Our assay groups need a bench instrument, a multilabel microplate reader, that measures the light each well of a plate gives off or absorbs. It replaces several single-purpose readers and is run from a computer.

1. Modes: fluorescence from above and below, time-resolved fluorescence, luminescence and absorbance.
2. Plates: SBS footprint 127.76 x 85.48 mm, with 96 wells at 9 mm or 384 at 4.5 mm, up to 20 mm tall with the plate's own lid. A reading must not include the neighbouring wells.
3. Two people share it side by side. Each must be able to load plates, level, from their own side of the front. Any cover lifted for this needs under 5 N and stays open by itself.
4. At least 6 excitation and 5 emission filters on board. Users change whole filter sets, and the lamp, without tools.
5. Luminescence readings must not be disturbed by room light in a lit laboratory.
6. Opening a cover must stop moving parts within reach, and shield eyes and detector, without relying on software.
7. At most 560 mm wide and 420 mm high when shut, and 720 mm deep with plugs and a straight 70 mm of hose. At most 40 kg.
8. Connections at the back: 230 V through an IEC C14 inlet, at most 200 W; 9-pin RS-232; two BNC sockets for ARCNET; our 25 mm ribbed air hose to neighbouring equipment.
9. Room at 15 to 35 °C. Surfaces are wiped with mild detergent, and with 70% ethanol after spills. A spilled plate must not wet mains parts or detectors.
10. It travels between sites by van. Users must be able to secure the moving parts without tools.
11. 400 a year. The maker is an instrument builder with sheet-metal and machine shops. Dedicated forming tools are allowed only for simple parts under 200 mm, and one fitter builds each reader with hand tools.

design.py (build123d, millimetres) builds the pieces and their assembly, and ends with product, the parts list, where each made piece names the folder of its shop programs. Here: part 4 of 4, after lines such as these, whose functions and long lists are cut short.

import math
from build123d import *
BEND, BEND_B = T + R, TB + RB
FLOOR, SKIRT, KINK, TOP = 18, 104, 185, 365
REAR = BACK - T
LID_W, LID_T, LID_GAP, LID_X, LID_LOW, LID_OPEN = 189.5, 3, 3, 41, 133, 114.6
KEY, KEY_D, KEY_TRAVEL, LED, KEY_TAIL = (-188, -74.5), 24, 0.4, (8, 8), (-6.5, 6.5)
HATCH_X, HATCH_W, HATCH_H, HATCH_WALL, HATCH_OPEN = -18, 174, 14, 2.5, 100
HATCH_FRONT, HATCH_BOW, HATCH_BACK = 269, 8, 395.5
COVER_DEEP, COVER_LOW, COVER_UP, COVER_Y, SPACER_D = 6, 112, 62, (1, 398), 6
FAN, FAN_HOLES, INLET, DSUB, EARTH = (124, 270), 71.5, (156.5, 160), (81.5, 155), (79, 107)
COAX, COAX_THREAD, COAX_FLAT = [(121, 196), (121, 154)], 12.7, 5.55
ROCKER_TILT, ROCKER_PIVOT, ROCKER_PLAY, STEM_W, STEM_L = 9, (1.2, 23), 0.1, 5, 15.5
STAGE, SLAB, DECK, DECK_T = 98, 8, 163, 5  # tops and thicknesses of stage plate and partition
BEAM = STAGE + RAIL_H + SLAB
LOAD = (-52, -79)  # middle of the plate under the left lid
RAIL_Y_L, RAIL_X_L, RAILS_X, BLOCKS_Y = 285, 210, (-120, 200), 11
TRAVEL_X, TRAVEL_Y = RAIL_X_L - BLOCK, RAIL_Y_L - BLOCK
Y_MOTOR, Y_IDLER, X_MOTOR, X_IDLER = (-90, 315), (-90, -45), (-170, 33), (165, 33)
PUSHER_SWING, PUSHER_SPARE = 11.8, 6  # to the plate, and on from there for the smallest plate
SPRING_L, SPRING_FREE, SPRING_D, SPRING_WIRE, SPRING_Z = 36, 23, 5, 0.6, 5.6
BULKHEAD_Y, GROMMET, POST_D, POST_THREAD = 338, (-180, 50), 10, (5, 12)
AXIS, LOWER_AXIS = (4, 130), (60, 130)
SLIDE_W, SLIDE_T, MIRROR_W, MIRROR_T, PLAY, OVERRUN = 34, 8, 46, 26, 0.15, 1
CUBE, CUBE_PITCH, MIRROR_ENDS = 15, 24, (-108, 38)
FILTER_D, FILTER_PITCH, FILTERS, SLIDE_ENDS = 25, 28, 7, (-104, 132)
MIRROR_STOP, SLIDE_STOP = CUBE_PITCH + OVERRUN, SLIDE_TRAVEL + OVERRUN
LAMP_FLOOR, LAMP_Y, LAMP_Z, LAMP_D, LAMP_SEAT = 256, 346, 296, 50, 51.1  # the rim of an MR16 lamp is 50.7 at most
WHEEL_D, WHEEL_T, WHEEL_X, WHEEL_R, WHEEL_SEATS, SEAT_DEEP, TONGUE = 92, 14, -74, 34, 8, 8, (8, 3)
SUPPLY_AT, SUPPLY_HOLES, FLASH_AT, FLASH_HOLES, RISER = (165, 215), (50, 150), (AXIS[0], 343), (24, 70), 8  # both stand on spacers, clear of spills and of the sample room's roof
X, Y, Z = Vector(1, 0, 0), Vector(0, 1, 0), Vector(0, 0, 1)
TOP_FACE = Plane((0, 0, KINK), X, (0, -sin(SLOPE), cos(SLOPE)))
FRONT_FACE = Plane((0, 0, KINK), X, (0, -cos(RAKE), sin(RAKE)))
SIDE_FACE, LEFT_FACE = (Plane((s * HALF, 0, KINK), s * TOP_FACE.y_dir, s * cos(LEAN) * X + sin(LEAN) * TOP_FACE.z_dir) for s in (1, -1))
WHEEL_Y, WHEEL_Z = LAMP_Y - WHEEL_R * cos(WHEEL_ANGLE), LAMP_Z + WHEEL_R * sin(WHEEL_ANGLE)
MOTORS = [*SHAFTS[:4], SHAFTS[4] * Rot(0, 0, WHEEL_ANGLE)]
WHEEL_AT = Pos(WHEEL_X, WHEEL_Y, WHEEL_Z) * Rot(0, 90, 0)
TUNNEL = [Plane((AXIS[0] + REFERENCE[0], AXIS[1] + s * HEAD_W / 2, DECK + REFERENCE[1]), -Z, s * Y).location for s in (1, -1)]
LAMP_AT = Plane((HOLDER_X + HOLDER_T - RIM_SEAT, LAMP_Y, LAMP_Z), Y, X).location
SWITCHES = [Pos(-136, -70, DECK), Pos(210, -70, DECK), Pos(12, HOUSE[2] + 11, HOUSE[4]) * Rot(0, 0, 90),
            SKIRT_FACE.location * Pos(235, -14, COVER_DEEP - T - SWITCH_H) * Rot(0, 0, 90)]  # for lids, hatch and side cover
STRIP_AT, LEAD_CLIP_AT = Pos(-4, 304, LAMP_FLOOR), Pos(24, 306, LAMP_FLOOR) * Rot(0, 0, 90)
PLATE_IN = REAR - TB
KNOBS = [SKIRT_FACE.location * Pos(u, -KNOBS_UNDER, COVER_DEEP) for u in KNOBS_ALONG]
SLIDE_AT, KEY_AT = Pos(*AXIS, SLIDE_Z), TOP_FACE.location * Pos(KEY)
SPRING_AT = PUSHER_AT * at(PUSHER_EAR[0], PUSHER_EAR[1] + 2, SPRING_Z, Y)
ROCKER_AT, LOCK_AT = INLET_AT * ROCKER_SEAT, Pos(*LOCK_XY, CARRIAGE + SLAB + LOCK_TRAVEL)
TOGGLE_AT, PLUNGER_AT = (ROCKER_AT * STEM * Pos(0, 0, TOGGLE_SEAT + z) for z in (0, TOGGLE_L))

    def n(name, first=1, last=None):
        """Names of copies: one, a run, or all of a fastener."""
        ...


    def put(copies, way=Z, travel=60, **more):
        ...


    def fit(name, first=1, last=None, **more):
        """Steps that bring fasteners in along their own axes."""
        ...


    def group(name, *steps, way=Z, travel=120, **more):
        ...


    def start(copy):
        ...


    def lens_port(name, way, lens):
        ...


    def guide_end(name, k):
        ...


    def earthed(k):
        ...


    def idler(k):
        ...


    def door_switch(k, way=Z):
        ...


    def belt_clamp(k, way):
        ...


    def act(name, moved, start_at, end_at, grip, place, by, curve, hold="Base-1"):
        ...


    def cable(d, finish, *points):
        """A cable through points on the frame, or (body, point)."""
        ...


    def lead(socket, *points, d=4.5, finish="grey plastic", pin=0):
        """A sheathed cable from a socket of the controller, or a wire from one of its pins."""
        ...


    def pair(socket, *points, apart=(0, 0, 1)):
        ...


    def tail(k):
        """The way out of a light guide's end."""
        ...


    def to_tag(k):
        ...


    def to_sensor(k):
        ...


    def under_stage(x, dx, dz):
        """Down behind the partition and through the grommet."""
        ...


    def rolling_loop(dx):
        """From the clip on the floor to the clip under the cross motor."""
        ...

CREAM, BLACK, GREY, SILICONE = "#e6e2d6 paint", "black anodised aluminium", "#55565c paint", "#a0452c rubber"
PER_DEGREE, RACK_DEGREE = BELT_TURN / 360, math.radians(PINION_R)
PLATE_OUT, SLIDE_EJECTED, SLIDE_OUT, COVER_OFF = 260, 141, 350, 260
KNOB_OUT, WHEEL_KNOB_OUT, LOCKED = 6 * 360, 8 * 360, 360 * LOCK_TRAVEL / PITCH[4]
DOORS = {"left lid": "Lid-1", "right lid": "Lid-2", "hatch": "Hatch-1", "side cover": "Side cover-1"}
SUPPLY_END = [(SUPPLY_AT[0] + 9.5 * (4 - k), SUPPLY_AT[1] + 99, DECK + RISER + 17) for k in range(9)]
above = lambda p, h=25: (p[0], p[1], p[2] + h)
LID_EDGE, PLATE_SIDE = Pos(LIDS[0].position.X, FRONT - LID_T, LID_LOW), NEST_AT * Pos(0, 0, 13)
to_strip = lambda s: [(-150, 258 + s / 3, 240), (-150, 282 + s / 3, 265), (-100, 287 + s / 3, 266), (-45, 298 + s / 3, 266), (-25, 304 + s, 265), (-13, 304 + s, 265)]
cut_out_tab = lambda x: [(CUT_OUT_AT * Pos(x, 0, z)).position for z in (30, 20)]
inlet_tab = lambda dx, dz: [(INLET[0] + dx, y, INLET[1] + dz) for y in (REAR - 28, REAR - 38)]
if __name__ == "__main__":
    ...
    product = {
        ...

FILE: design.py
        "stops": [{"joint": name, "at": value, "between": pair} for name, value, pair in (
            ("left lid", 0, ["Lid-1", "Surround-1"]), ("left lid", LID_OPEN, ["Lid-1", "Hood-1"]), ("right lid", 0, ["Lid-2", "Surround-1"]), ("right lid", LID_OPEN, ["Lid-2", "Hood-1"]),
            ("hatch", 0, ["Hatch-1", "Hood-1"]), ("hatch", HATCH_OPEN, ["Hatch-1", "Hood-1"]),
            ("rocker", 0, ["Mains rocker-1", "Mains inlet-1"]), ("rocker", 2 * ROCKER_TILT, ["Mains rocker-1", "Mains inlet-1"]),
            ("beam", 0, ["Long rail runner-1", "Stop pin-1"]), ("beam", TRAVEL_Y, ["Long rail runner-1", "Stop pin-2"]),
            ("carriage", 0, ["Cross rail runner-1", "Stop pin-3"]), ("carriage", TRAVEL_X, ["Cross rail runner-1", "Stop pin-4"]),
            ("pusher", PUSHER_SWING, ["Pusher-1", "Microplate-1"]), ("emission slide", -SLIDE_STOP, ["Emission slide-1", "Slide guide-1"]),
            ("mirror slide", -MIRROR_STOP, ["Mirror slide-1", "Head-1"]), ("mirror slide", MIRROR_STOP, ["Mirror slide-1", "Head-1"]),
            ("lock screw", LOCKED, ["Lock screw-1", "Carriage-1"]), ("lamp", 0, ["Lamp-1", "Lamp holder-1"]))],
        "couples": [  # beam and carriage are clamped to a straight run of their belts
            {"follows": "beam", "drive": "beam drive", "ratio": PER_DEGREE, "between": ["Belt clamp-1", "Pulley-1"], "belt": "Long belt-1"},
            {"follows": "beam idler", "drive": "beam drive", "between": ["Idler-1", "Pulley-1"], "belt": "Long belt-1"},
            {"follows": "carriage", "drive": "carriage drive", "ratio": PER_DEGREE, "between": ["Belt clamp-2", "Pulley-2"], "belt": "Cross belt-1"},
            {"follows": "carriage idler", "drive": "carriage drive", "between": ["Idler-2", "Pulley-2"], "belt": "Cross belt-1"},
            {"follows": "emission slide", "drive": "slide drive", "ratio": RACK_DEGREE, "between": ["Emission slide-1", "Pinion-1"]},
            {"follows": "mirror slide", "drive": "mirror drive", "ratio": RACK_DEGREE, "between": ["Mirror slide-1", "Pinion-2"]},
        ],
        "followers": [
            {"joint": "pusher", "between": ["Tail pin-1", "Release bar-1"], "toward": 1},
            {"joint": "rocker plunger", "between": ["Rocker plunger-1", "Contact blade-1"], "toward": 1},
            *[{"joint": f"{door} switch", "between": [f"Door switch plunger-{k}", copy], "toward": 1} for k, (door, copy) in enumerate(DOORS.items(), 1)],
        ],
        "bends": [["Lid seal-1", "Loading well-1"], ["Lid seal-2", "Loading well-2"], ["Lamp clip-1", "Lamp-1"]],
        "springs": [{"copy": "Pusher spring-1", "from": ["pusher", SPRING_AT.position], "to": ["carriage", (SPRING_AT * Pos(0, 0, SPRING_L)).position]},
                    {"copy": "Rocker spring-1", "from": ["rocker", TOGGLE_AT.position], "to": ["rocker plunger", PLUNGER_AT.position]}],
        "cables": [
            cable(6, "black rubber", ("plug", (INLET[0], REAR + 56, INLET[1] - 3)), ("plug", (INLET[0] + 5, REAR + 85, INLET[1] - 8)), (225, 470, 130), (240, 455, 70), (238, 473, 8), (262, 515, 3), (310, 531, 3), (372, 521, 3), (430, 490, 3)),
            cable(2.4, "brown plastic", *inlet_tab(7, 19), (200, 340, 212), above(SUPPLY_END[0]), SUPPLY_END[0]),
            cable(2.4, "blue plastic", *inlet_tab(-7, 19), (180, 340, 212), above(SUPPLY_END[1]), SUPPLY_END[1]),
            cable(2.4, "green plastic", *inlet_tab(0, -1), (165, 356, 135), (182, 372, 75), *to_tag(4)),
            *[cable(2.4, "green plastic", *to_tag(5)[::-1], *slack) for slack in (
                [(130, 366, 100), (124, 356, 160), (160, 337, 212), above(SUPPLY_END[2]), SUPPLY_END[2]],
                [(120, 362, 45), (60, 364, 36), *to_tag(0)],
                [(134, 362, 100), (134, 356, 170), (150, 350, 230), (180, 350, 290), (165, 370, 340), *to_tag(1)],
                [(110, 366, 90), (58, 368, 135), (56, 364, 190), (48, 378, 222), *to_tag(2)],
                [(112, 362, 100), (100, 358, 160), (98, 330, 168), (98, 200, 167), (100, 70, 167), (135, 28, 172), *to_tag(3)])],
            *[lead("supply", (-20, 268 + s, 222), (50, 275 + s, 222), (100, 305 + s, 222), above(SUPPLY_END[k]), SUPPLY_END[k], d=3, finish=f"{colour} plastic", pin=s) for k, s, colour in ((4, 2.5, "black"), (7, -2.5, "red"))],
            lead("lamp", *to_strip(-6), d=2.4, finish=SILICONE, pin=-2.5),
            lead("lamp", (-50, 258, 232), (70, 262, 240), (96, 320, 325), *cut_out_tab(-6), d=2.4, finish=SILICONE, pin=2.5),
            cable(2.4, SILICONE, *cut_out_tab(6)[::-1], (102, 325, 315), (74, 257, 240), (-100, 254, 236), *to_strip(6)),
            *[cable(2.4, SILICONE, (5, 304 + s, 265), (9, 304 + s, 264), *[(LEAD_CLIP_AT * Pos(s / 4, y, 5)).position for y in (7, 0, -7)], (44, 304 + s / 2, 275), (38, 300 + s, 298), (24, 300 + s, 330), (50, 316 + s, 325),
                    ("lamp", (57, LAMP_Y - 14 + s / 2, LAMP_Z + 6)), ("lamp", (LAMP_AT * Pos(s / 2, 0, 51)).position)) for s in (-6, 6)],  # long enough to lift the lamp out
            *pair("fan", (-60, 266, 228), (50, 280, 228), (80, 345, 222), (FAN[0], PLATE_IN - 14, FAN[1] - 52), (FAN[0], PLATE_IN - 14, FAN[1] - 40), apart=(1, 0, 0)),
            lead("flash", (-90, 312, 200), (FLASH_AT[0] - 36, FLASH_AT[1], DECK + 30), (FLASH_AT[0] - 22, FLASH_AT[1], DECK + 30)),
            lead("wheel", (-155, 275, 260), *[(MOTORS[4] * Pos(0, -y, -26)).position for y in (34, 21)]),
            lead("y", *under_stage(-165, 3, 1.5), (-125, 278, 46), (Y_MOTOR[0], Y_MOTOR[1] - 35, STAGE - 37), (Y_MOTOR[0], Y_MOTOR[1] - 21, STAGE - 37)),
            lead("x", *under_stage(-175, 0, -3.4), *rolling_loop(1.2), *[("beam", (MOTORS[1] * Pos(0, y, z)).position) for y, z in ((28, -32), (21, -28))]),
            lead("mirror", (-190, 230, 262), (-125, 125, 268), *[(MOTORS[3] * Pos(x, 0, -26)).position for x in (34, 21)]),
            lead("slide", (-190, 235, 238), (-60, 215, 244), (30, 205, 258), *[(MOTORS[2] * Pos(0, y, -26)).position for y in (34, 21)]),
            lead("key", (-212, 150, 190), (-205, 60, 175), (-198, -20, 170), *[(KEY_AT * Pos(*KEY_TAIL, z)).position for z in (-8, 0)], d=2),
            *pair("left lid", (-195, 150, 186), (-186, 50, 175), (-182, -20, 169), (-160, -62, 169), (-140, -70, 170)),
            *pair("right lid", (-185, 150, 186), (-150, 30, 176), (-100, 24, 178), (195, 30, 178), (216, 0, 174), (222, -55, 169), (214, -70, 170)),
            *pair("cover", (-150, 205, 212), (60, 226, 214), (200, 230, 210), (225, 234, 205), *[(SWITCHES[3] * Pos(0, 0, z)).position for z in (-4, 0)], apart=(0, 1, 0)),
            *pair("hatch", (-160, 230, 240), (-152, 276, 300), (-120, 277, 348), (-20, 277, 349), (-2, 288, 354), *[(SWITCHES[2] * Pos(x, 0, 6)).position for x in (10, 4)]),
            lead("x home", *under_stage(-185, -3.8, -2.6), *rolling_loop(-2.4),
                 *[("beam", (x, BLOCKS_Y + y, BEAM + z)) for x, y, z in ((-178, 46.5, -38), (-184, 46, -4), (-190.5, 38, 3), (-190.5, -27, 2), (-125, -44, 2), (-110, -51, -7), (-105, -43, -15))],
                 ("beam", to_sensor(1)[1]), d=2),
            lead("y home", *under_stage(-195, 4, -2.6), (-60, 230, 28), (100, 60, 40), *to_sensor(0), d=2),
            lead("wheel home", (-110, 240, 216), (-70, 270, 214), *to_sensor(2), d=2),
            lead("slide home", (-135, 166, 190), (-165, 145, 180), *to_sensor(3), d=2),
            lead("mirror home", (-60, 215, 206), (60, 215, 206), (98, 175, 204), *to_sensor(4), d=2),
            lead("counter", (-70, 178, 280), (AXIS[0] - 32, AXIS[1], 345), (AXIS[0] - 17, AXIS[1], 345)),
            lead("absorbance", *under_stage(-205, 0.8, 4.7), (-120, 250, 50), (-40, 160, 55), (*AXIS, 72), (*AXIS, STAGE - SLAB), d=2),
            lead("reference", (-120, 176, 200), (-146, 168, 194), (-152, 140, 174), (-145, 70, 170), (-60, 50, 170), (40, 50, 172), *[(TUNNEL[1] * Pos(0, 0, z)).position for z in (30, 16)], d=2),
            lead("serial", (-20, 225, 214), (60, 255, 205), (75, 350, 185), (DSUB[0], 375, DSUB[1]), (DSUB[0], PLATE_IN - 9, DSUB[1])),
            *[lead("network", (-15, 220, 220), (75, 250, 212), (92, 340, 200), (x, 366, z), (x, PLATE_IN - 12, z), finish="black plastic") for x, z in COAX],
            *[cable(d, "black rubber", *tail(source), *way, *tail(end)[::-1]) for d, source, way, end in (  # one branched guide: each lamp feeds the head and the reference
                (5, 3, [(-196, 318, 284), (-180, 268, 256), (-120, 262, 228), (-50, 264, 206), (-8, 245, 198)], 0),
                (3, 3, [(-200, 316, 280), (-182, 262, 250), (-110, 256, 218), (-10, 254, 204), (50, 230, 180)], 4),
                (4, 5, [], 0), (3, 5, [(34, 225, 182)], 4))],
            cable(5, "black rubber", *tail(1), (-160, 45, 194), (-212, 62, 190), (-231, 115, 186), (-231, 280, 186), (-228, 345, 175), (-215, 388, 125), (-195, 380, 72),
                  *[(GROMMET[0] - 2.7, BULKHEAD_Y + y, GROMMET[1] + 1.9) for y in (12, 0, -14)], (-150, 255, 40), (-90, 170, 38), (-30, 134, 38), *tail(2)[::-1]),
        ],
        "order": [
            start("Base-1"), *fit("Base nut"), *earthed(1), put("Cable clip-1"), put(n("Corner seal", 1, 2), Y, 20), put(n("Foot", 1, 4), -Z, 20), put(n("Low post", 1, 4)), *fit("Foot screw"),
            *group("stage", start("Stage plate-1"), put(n("Stop pin", 1, 2) + n("Datum pin", 1, 2)), put([*n("Deck post", 1, 6), "Lock post-1"]), *fit("Stage screw", 5, 11),
                   put("Home sensor-1", -Z), put("Sensor nut-1"), put(["Long rail-1", "Long rail runner-1"]), put(["Long rail-2", "Long rail runner-2"]), *fit("Rail screw", 1, 12, aside=dict.fromkeys(n("Long rail runner", 1, 2), (0, 38, 0))),
                   put(["Motor-1", "Motor shaft-1"], -Z), *fit("Drive motor screw", 1, 4), put("Pulley-1"), *fit("Hub screw", 1, 1), *idler(1), {"put": ["Long belt-1"], "in_place": "wound"}, *belt_clamp(1, Y),
                   *lens_port("Lens port-3", -Z, "Lower lens-1"), put("Focus washer-1", -Z, 10), *guide_end("Angled guide end-2", 2), put(["Lower window-1", "Absorbance photodiode-1"]),
                   put("Release bar-1"), *fit("Bracket screw", 1, 2),
                   *group("cross beam", start("Beam-1"), put(n("Stop pin", 3, 4) + n("Datum pin", 3, 4)), put(["Cross rail-1", "Cross rail runner-1"]), *fit("Rail screw", 13, 17, aside={"Cross rail runner-1": (12, 0, 0)}),
                          put(["Motor-2", "Motor shaft-2"], -Z), *fit("Drive motor screw", 5, 8), put("Pulley-2"), *fit("Hub screw", 2), *idler(2),
                          put("Home sensor-2", -Z), put("Sensor nut-2"), put("Cable clip-2", -Z), {"put": ["Cross belt-1"], "in_place": "wound"}, *belt_clamp(2, X)),
                   put(n("Runner washer", 1, 8)), *fit("Runner screw", 1, 8), *fit("Clamp screw", 1, 2),
                   *group("plate carriage", start("Carriage-1"), put("Anchor pin-1"), put("Lock screw-1"),
                          *group("plate pusher", start("Pusher-1"), put(["Ear pin-1", "Tail pin-1"], Z, 30)), put("Pivot screw-3"), put("Pusher spring-1")),
                   put(n("Runner washer", 9, 12)), *fit("Runner screw", 9, 12), *fit("Clamp screw", 3, 4), travel=160),
            *fit("Stage screw", 1, 4),
            {"group": "back wall", "steps": [start("Bulkhead-1"), put("Grommet-1", Y, 15), put("Bulkhead seal-1", -Y, 30)]}, {"put": ["@back wall"], "path": [8 * Y, 160 * Z]}, *fit("Bracket screw", 3, 5),
            *group("power unit", start("Power frame-1"), *fit("Frame nut"), *earthed(5), *earthed(6), put(n("Coax socket", 1, 2), Y), put(n("Coax nut", 1, 2), -Y),
                   *group("connectors", start("Connector plate-1"), put(["Fan-1", "Fan rotor-1"], -Y), *fit("Fan screw"), *fit("Fan nut"),
                          put(["Mains inlet-1", "Mains rocker-1", "Rocker spring-1", "Rocker plunger-1", "Contact blade-1"], Y), *fit("Inlet screw"), *fit("Inlet nut"),
                          put("Serial socket-1", -Y), put(n("Jack screw", 1, 2), Y), *fit("Earth stud"), *fit("Earth nut", 1, 1), *fit("Earth nut", 2), way=Y),
                   *fit("Panel screw", 11, 15), travel=160),
            *fit("Bracket screw", 6, 7),
            *group("optics deck", start("Partition-1"), put("Partition seal-1"), put(n("Loading well", 1, 2)), *fit("Small screw", 10, 13), put(n("Lamp post", 1, 4)), *fit("Post screw"),
                   put(n("Spacer", 1, 8)), put(["Power supply-1", "Flash lamp-1"]), *fit("Supply screw"), *fit("Flash screw"),
                   *group("measuring head", start("Head-1"), *lens_port("Nose-1", -Z, "Nose lens-1"), *lens_port("Lens port-1", Y, "Lens-1"), *lens_port("Lens port-2", -Y, "Lens-2"),
                          put("Reference photodiode-1", -Y), put("Home sensor-5", X), *fit("Sensor nut", 5),
                          *group("mirrors", start("Mirror slide-1"), put([*n("Splitter cube", 1, 2), "Dichroic cube-1"])), put("Head gasket-1"),
                          *group("slide way", start("Slide guide-1"), put(n("Head dowel", 1, 2)), put("Home sensor-4", -Z), *fit("Sensor nut", 4, 4)),
                          *group("emission filters", start("Emission slide-1"), put(n("Emission filter", 1, FILTERS - 1)), *fit("Slide filter screw")), put("Cap gasket-1"),
                          *group("cap", start("Head cap-1"), put(["Motor-3", "Motor shaft-3"]), put(["Motor-4", "Motor shaft-4"]), *fit("Cap motor screw"), put(n("Pinion", 1, 2), -Z), *fit("Hub screw", 3, 4)),
                          *fit("Head bolt"), *fit("Cap screw"), put("Mouthpiece-1", X, 30), *fit("Mouth screw"), *lens_port("Counter port-1", Z, "Lens-4"), put("Photomultiplier-1")),
                   *fit("Head screw"), *guide_end("Light guide end-1", 0), *guide_end("Light guide end-3", 4), *guide_end("Light guide end-4", 5),
                   put(n("Standoff", 1, 6)), put("Controller-1"), *fit("Board screw"),
                   *group("lamp unit", start("Lamp plate-1"), put("Home sensor-3", -Z), *fit("Sensor nut", 3, 3),
                          *group("lamp wall", start("Lamp house-1"), door_switch(3), *fit("Small screw", 5, 6), put("Lamp cut-out-1", X), *fit("Cut-out screw"), *fit("Small nut", 1, 4)), *fit("Deck bracket screw", 1, 4),
                          *group("wheel motor", start("Motor stand-1"), put(["Motor-5", "Motor shaft-5"], -X), *fit("Wheel motor screw"), put("Wheel hub-1", X), *fit("Hub screw", 5),
                                 *lens_port("Lens port-4", -X, "Lens-3"), *lens_port("Light tube-1", X, "Collimator-1")),
                          *group("heat stop", start("Filter stand-1"), *lens_port("Light tube-2", -X, "Heat filter-1")),
                          *group("lamp mount", start("Lamp holder-1"), put("Lamp clip-1", X), *fit("Small screw", 7, 8)),
                          *fit("Under screw"), put(["Terminal strip-1", "Lamp lead clip-1"]), *fit("Small screw", 9, 9)),
                   *fit("Deck screw", 7, 10), *guide_end("Light guide end-2", 3), travel=220),
            *fit("Deck screw", 1, 6), *guide_end("Angled guide end-1", 1), door_switch(1), door_switch(2), *fit("Small screw", 1, 4),
            *group("bulb", start("Lamp-1"), put("Lamp socket-1", X)),
            *group("excitation filters", start("Filter wheel-1"), put(n("Excitation filter", 1, WHEEL_SEATS), X), *fit("Wheel filter screw")), put("Wheel knob-1", X, 18),
            *group("front", start("Surround-1"), put(n("Clinch stud", 7, 9), TOP_FACE.z_dir, 15), *earthed(4), way=TOP_FACE.z_dir), *fit("Stud nut", 7, 9), *fit("Deck bracket screw", 5, 8),
            put("Overlay-1"), put(["Key base-1", "Key-1", "Key LED-1"]), put("Microplate-1"),
            *group("lids", start("Middle lug-1"), *fit("Lid pin"),
                   *[step for k, bar, way in ((1, "Left", -X), (2, "Right", X)) for step in group(
                       f"lid {k}", start(f"{bar} hinge bar-1"), put(f"Lid-{k}", -TOP_FACE.z_dir), *fit("Bar washer", 3 * k - 2, 3 * k), *fit("Bar screw", 3 * k - 2, 3 * k),
                       put(f"Lid pad-{k}", -TOP_FACE.z_dir, 15), put(f"Lid seal-{k}", -TOP_FACE.z_dir, 15), way=way)],
                   put("Lug-1", -X), put("Lug-2", X), put("Pivot screw-1", -X), put("Pivot screw-2", X)),
            *fit("Deck bracket screw", 9, 14),
            *group("hood", start("Hood-1"), put("Left hood side-1", -X), put("Right hood side-1", X), *fit("Hood nut"), *earthed(2), put("Hatch foam-1", -Z), put("Name plate-1", FRONT_FACE.z_dir),
                   *fit("Cover switch screw"), put(n("Spacer", 9, 10), -X, 20), door_switch(4, -X), *fit("Small nut", 5, 6),
                   *group("hatch unit", start("Hatch-1"), put(n("Hinge block", 1, 2), Y), put("Hinge sleeve-1", Y), put("Hinge pin-1", X, 180)), *fit("Block screw"), travel=280),
            *fit("Hood screw"),
            *group("back", start("Rear panel-1"), *fit("Panel nut"), *earthed(3), way=Y), *fit("Panel washer", 1, 7), *fit("Panel screw", 1, 7),
            put("Vent box-1", Y), *fit("Panel washer", 8, 10), *fit("Panel screw", 8, 10),
            put("Air hose-1", Y, 80), put("Terminator-1", Y), put("Mains plug-1", Y),
            *group("slide cover", start("Side cover-1"), put(n("Cover spacer", 1, 3), X), put("Cover foam-1", -SIDE_FACE.z_dir), way=X), put(n("Thumb screw", 1, 3), X),
        ],
        "show": [
            {"move": {"left lid": LID_OPEN, "hatch": HATCH_OPEN}, "seconds": 1},
            {"move": {"plate": 70}, "seconds": 0.4},
            {"move": {"plate": 0}, "seconds": 0.5},
            {"move": {"key": KEY_TRAVEL}, "seconds": 0.2},
            {"move": {"key": 0, "carriage drive": 60 / PER_DEGREE}, "seconds": 0.6},
            {"move": {"beam drive": (AXIS[1] - LOAD[1]) / PER_DEGREE, "wheel drive": 337.5, "fan": 1440}, "seconds": 1.4},
            {"move": {"left lid": 0}, "light": True, "seconds": 0.8},
            {"move": {"carriage drive": 0, "slide drive": -2 * FILTER_PITCH / RACK_DEGREE, "mirror drive": CUBE_PITCH / RACK_DEGREE, "wheel drive": 112.5, "fan": 2880}, "seconds": 1},
            {"move": {"hatch": 0}, "seconds": 0.8},
        ],
        "spec": {
            "size": [500, None, 380], "grams": 35000, "volts": 230, "watts": 150, "hot": {"Lamp-1": 250},
            "mates": [["Carriage-1", "SBS nest"], ["Microplate-1", "SBS plate"], ["Microplate-1", "wells 96"]],
            "wetted": ["Microplate-1"], "meets": ["water"], "range_c": [15, 35],
            "work": [{"drive": f"{axis} drive", "by": "motor", "out": axis, "travel": travel, "newtons": force, "rated": 260}  # holding torque
                     for axis, travel, force in (("beam", TRAVEL_Y, 10), ("carriage", TRAVEL_X, 5))],
            "acts": [
                act("switch on", "rocker", 0, 2 * ROCKER_TILT, "Mains rocker-1", ROCKER_AT * Pos(0, 6.5, 3.8), ["Rocker spring-1", ["Rocker plunger-1", "Contact blade-1"]],
                    [[0, 3.5], [2, 3.6], [7, 3.4], [9, 0.9], [11, -1.3], [18, -1.6]]),
                act("raise loading lid", "left lid", 0, LID_OPEN, "Lid-1", LID_EDGE, [], [[0, 1.1], [30, 1.1], [70, 0.6], [100, 0], [LID_OPEN, -0.3]]),
                act("key press", "key", 0, KEY_TRAVEL, "Key-1", KEY_AT * Pos(0, 0, 0.9), ["snap dome"], [[0, 0], [0.2, 3], [0.35, 1.5], [KEY_TRAVEL, 4]]),
                act("set plate down", "plate", PLATE_OUT, 0, "Microplate-1", PLATE_SIDE, [["Microplate-1", "Carriage-1"]], [[PLATE_OUT, -0.55], [5, -0.55], [1, -0.4], [0, 0]]),
                act("lower loading lid", "left lid", LID_OPEN, 0, "Lid-1", LID_EDGE * Pos(0, 0.5, 10), [], [[LID_OPEN, 0.3], [100, 0], [70, -0.6], [30, -1.1], [0, -1.1]]),
                act("lift", "plate", 0, PLATE_OUT, "Microplate-1", PLATE_SIDE, [["Microplate-1", "Carriage-1"]], [[0, 0.6], [5, 0.55], [PLATE_OUT, 0.55]]),
                act("raise lamp hatch", "hatch", 0, HATCH_OPEN, "Hatch-1", Pos(HATCH_X, HATCH_FRONT - HATCH_BOW + 1, TOP + 7), [], [[0, 0.4], [45, 0.3], [90, 0], [HATCH_OPEN, -0.1]]),
                act("undo wheel knob", "wheel knob", 0, WHEEL_KNOB_OUT, "Wheel knob-1", WHEEL_AT * Pos(0, 0, WHEEL_T + 14), [["Wheel knob-1", "Filter wheel-1"]], [[0, 150], [30, 5], [WHEEL_KNOB_OUT, 3]], "Filter wheel-1"),
                act("lift filter wheel out", "wheel", 0, 110, "Filter wheel-1", Pos(WHEEL_X + WHEEL_T / 2, WHEEL_Y, WHEEL_Z + 41), [], [[0, 2.2], [110, 2.2]]),
                act("undo thumb screw", "thumb screw 2", 0, KNOB_OUT, "Thumb screw-2", KNOBS[1] * Pos(0, 0, 7), [["Thumb screw-2", "Side cover-1"]], [[0, 250], [30, 10], [KNOB_OUT, 5]]),
                act("take side cover off", "side cover", 0, COVER_OFF, "Side cover-1", SIDE_FACE.location * Pos(200, COVER_UP + BEND, COVER_DEEP - 2), ["Cover foam-1"], [[0, -15], [3, 0], [COVER_OFF, 0.5]]),
                act("pull emission slide out", "emission slide", SLIDE_EJECTED, SLIDE_OUT, "Emission slide-1", SLIDE_AT * Pos(SLIDE_ENDS[1] - 4, 0, SLIDE_T / 2), ["detent torque of the idle motor"],
                    [[SLIDE_EJECTED, 2], [SLIDE_EJECTED + 10, 0.5], [SLIDE_OUT, 0.5]]),
            ],
        },
    }
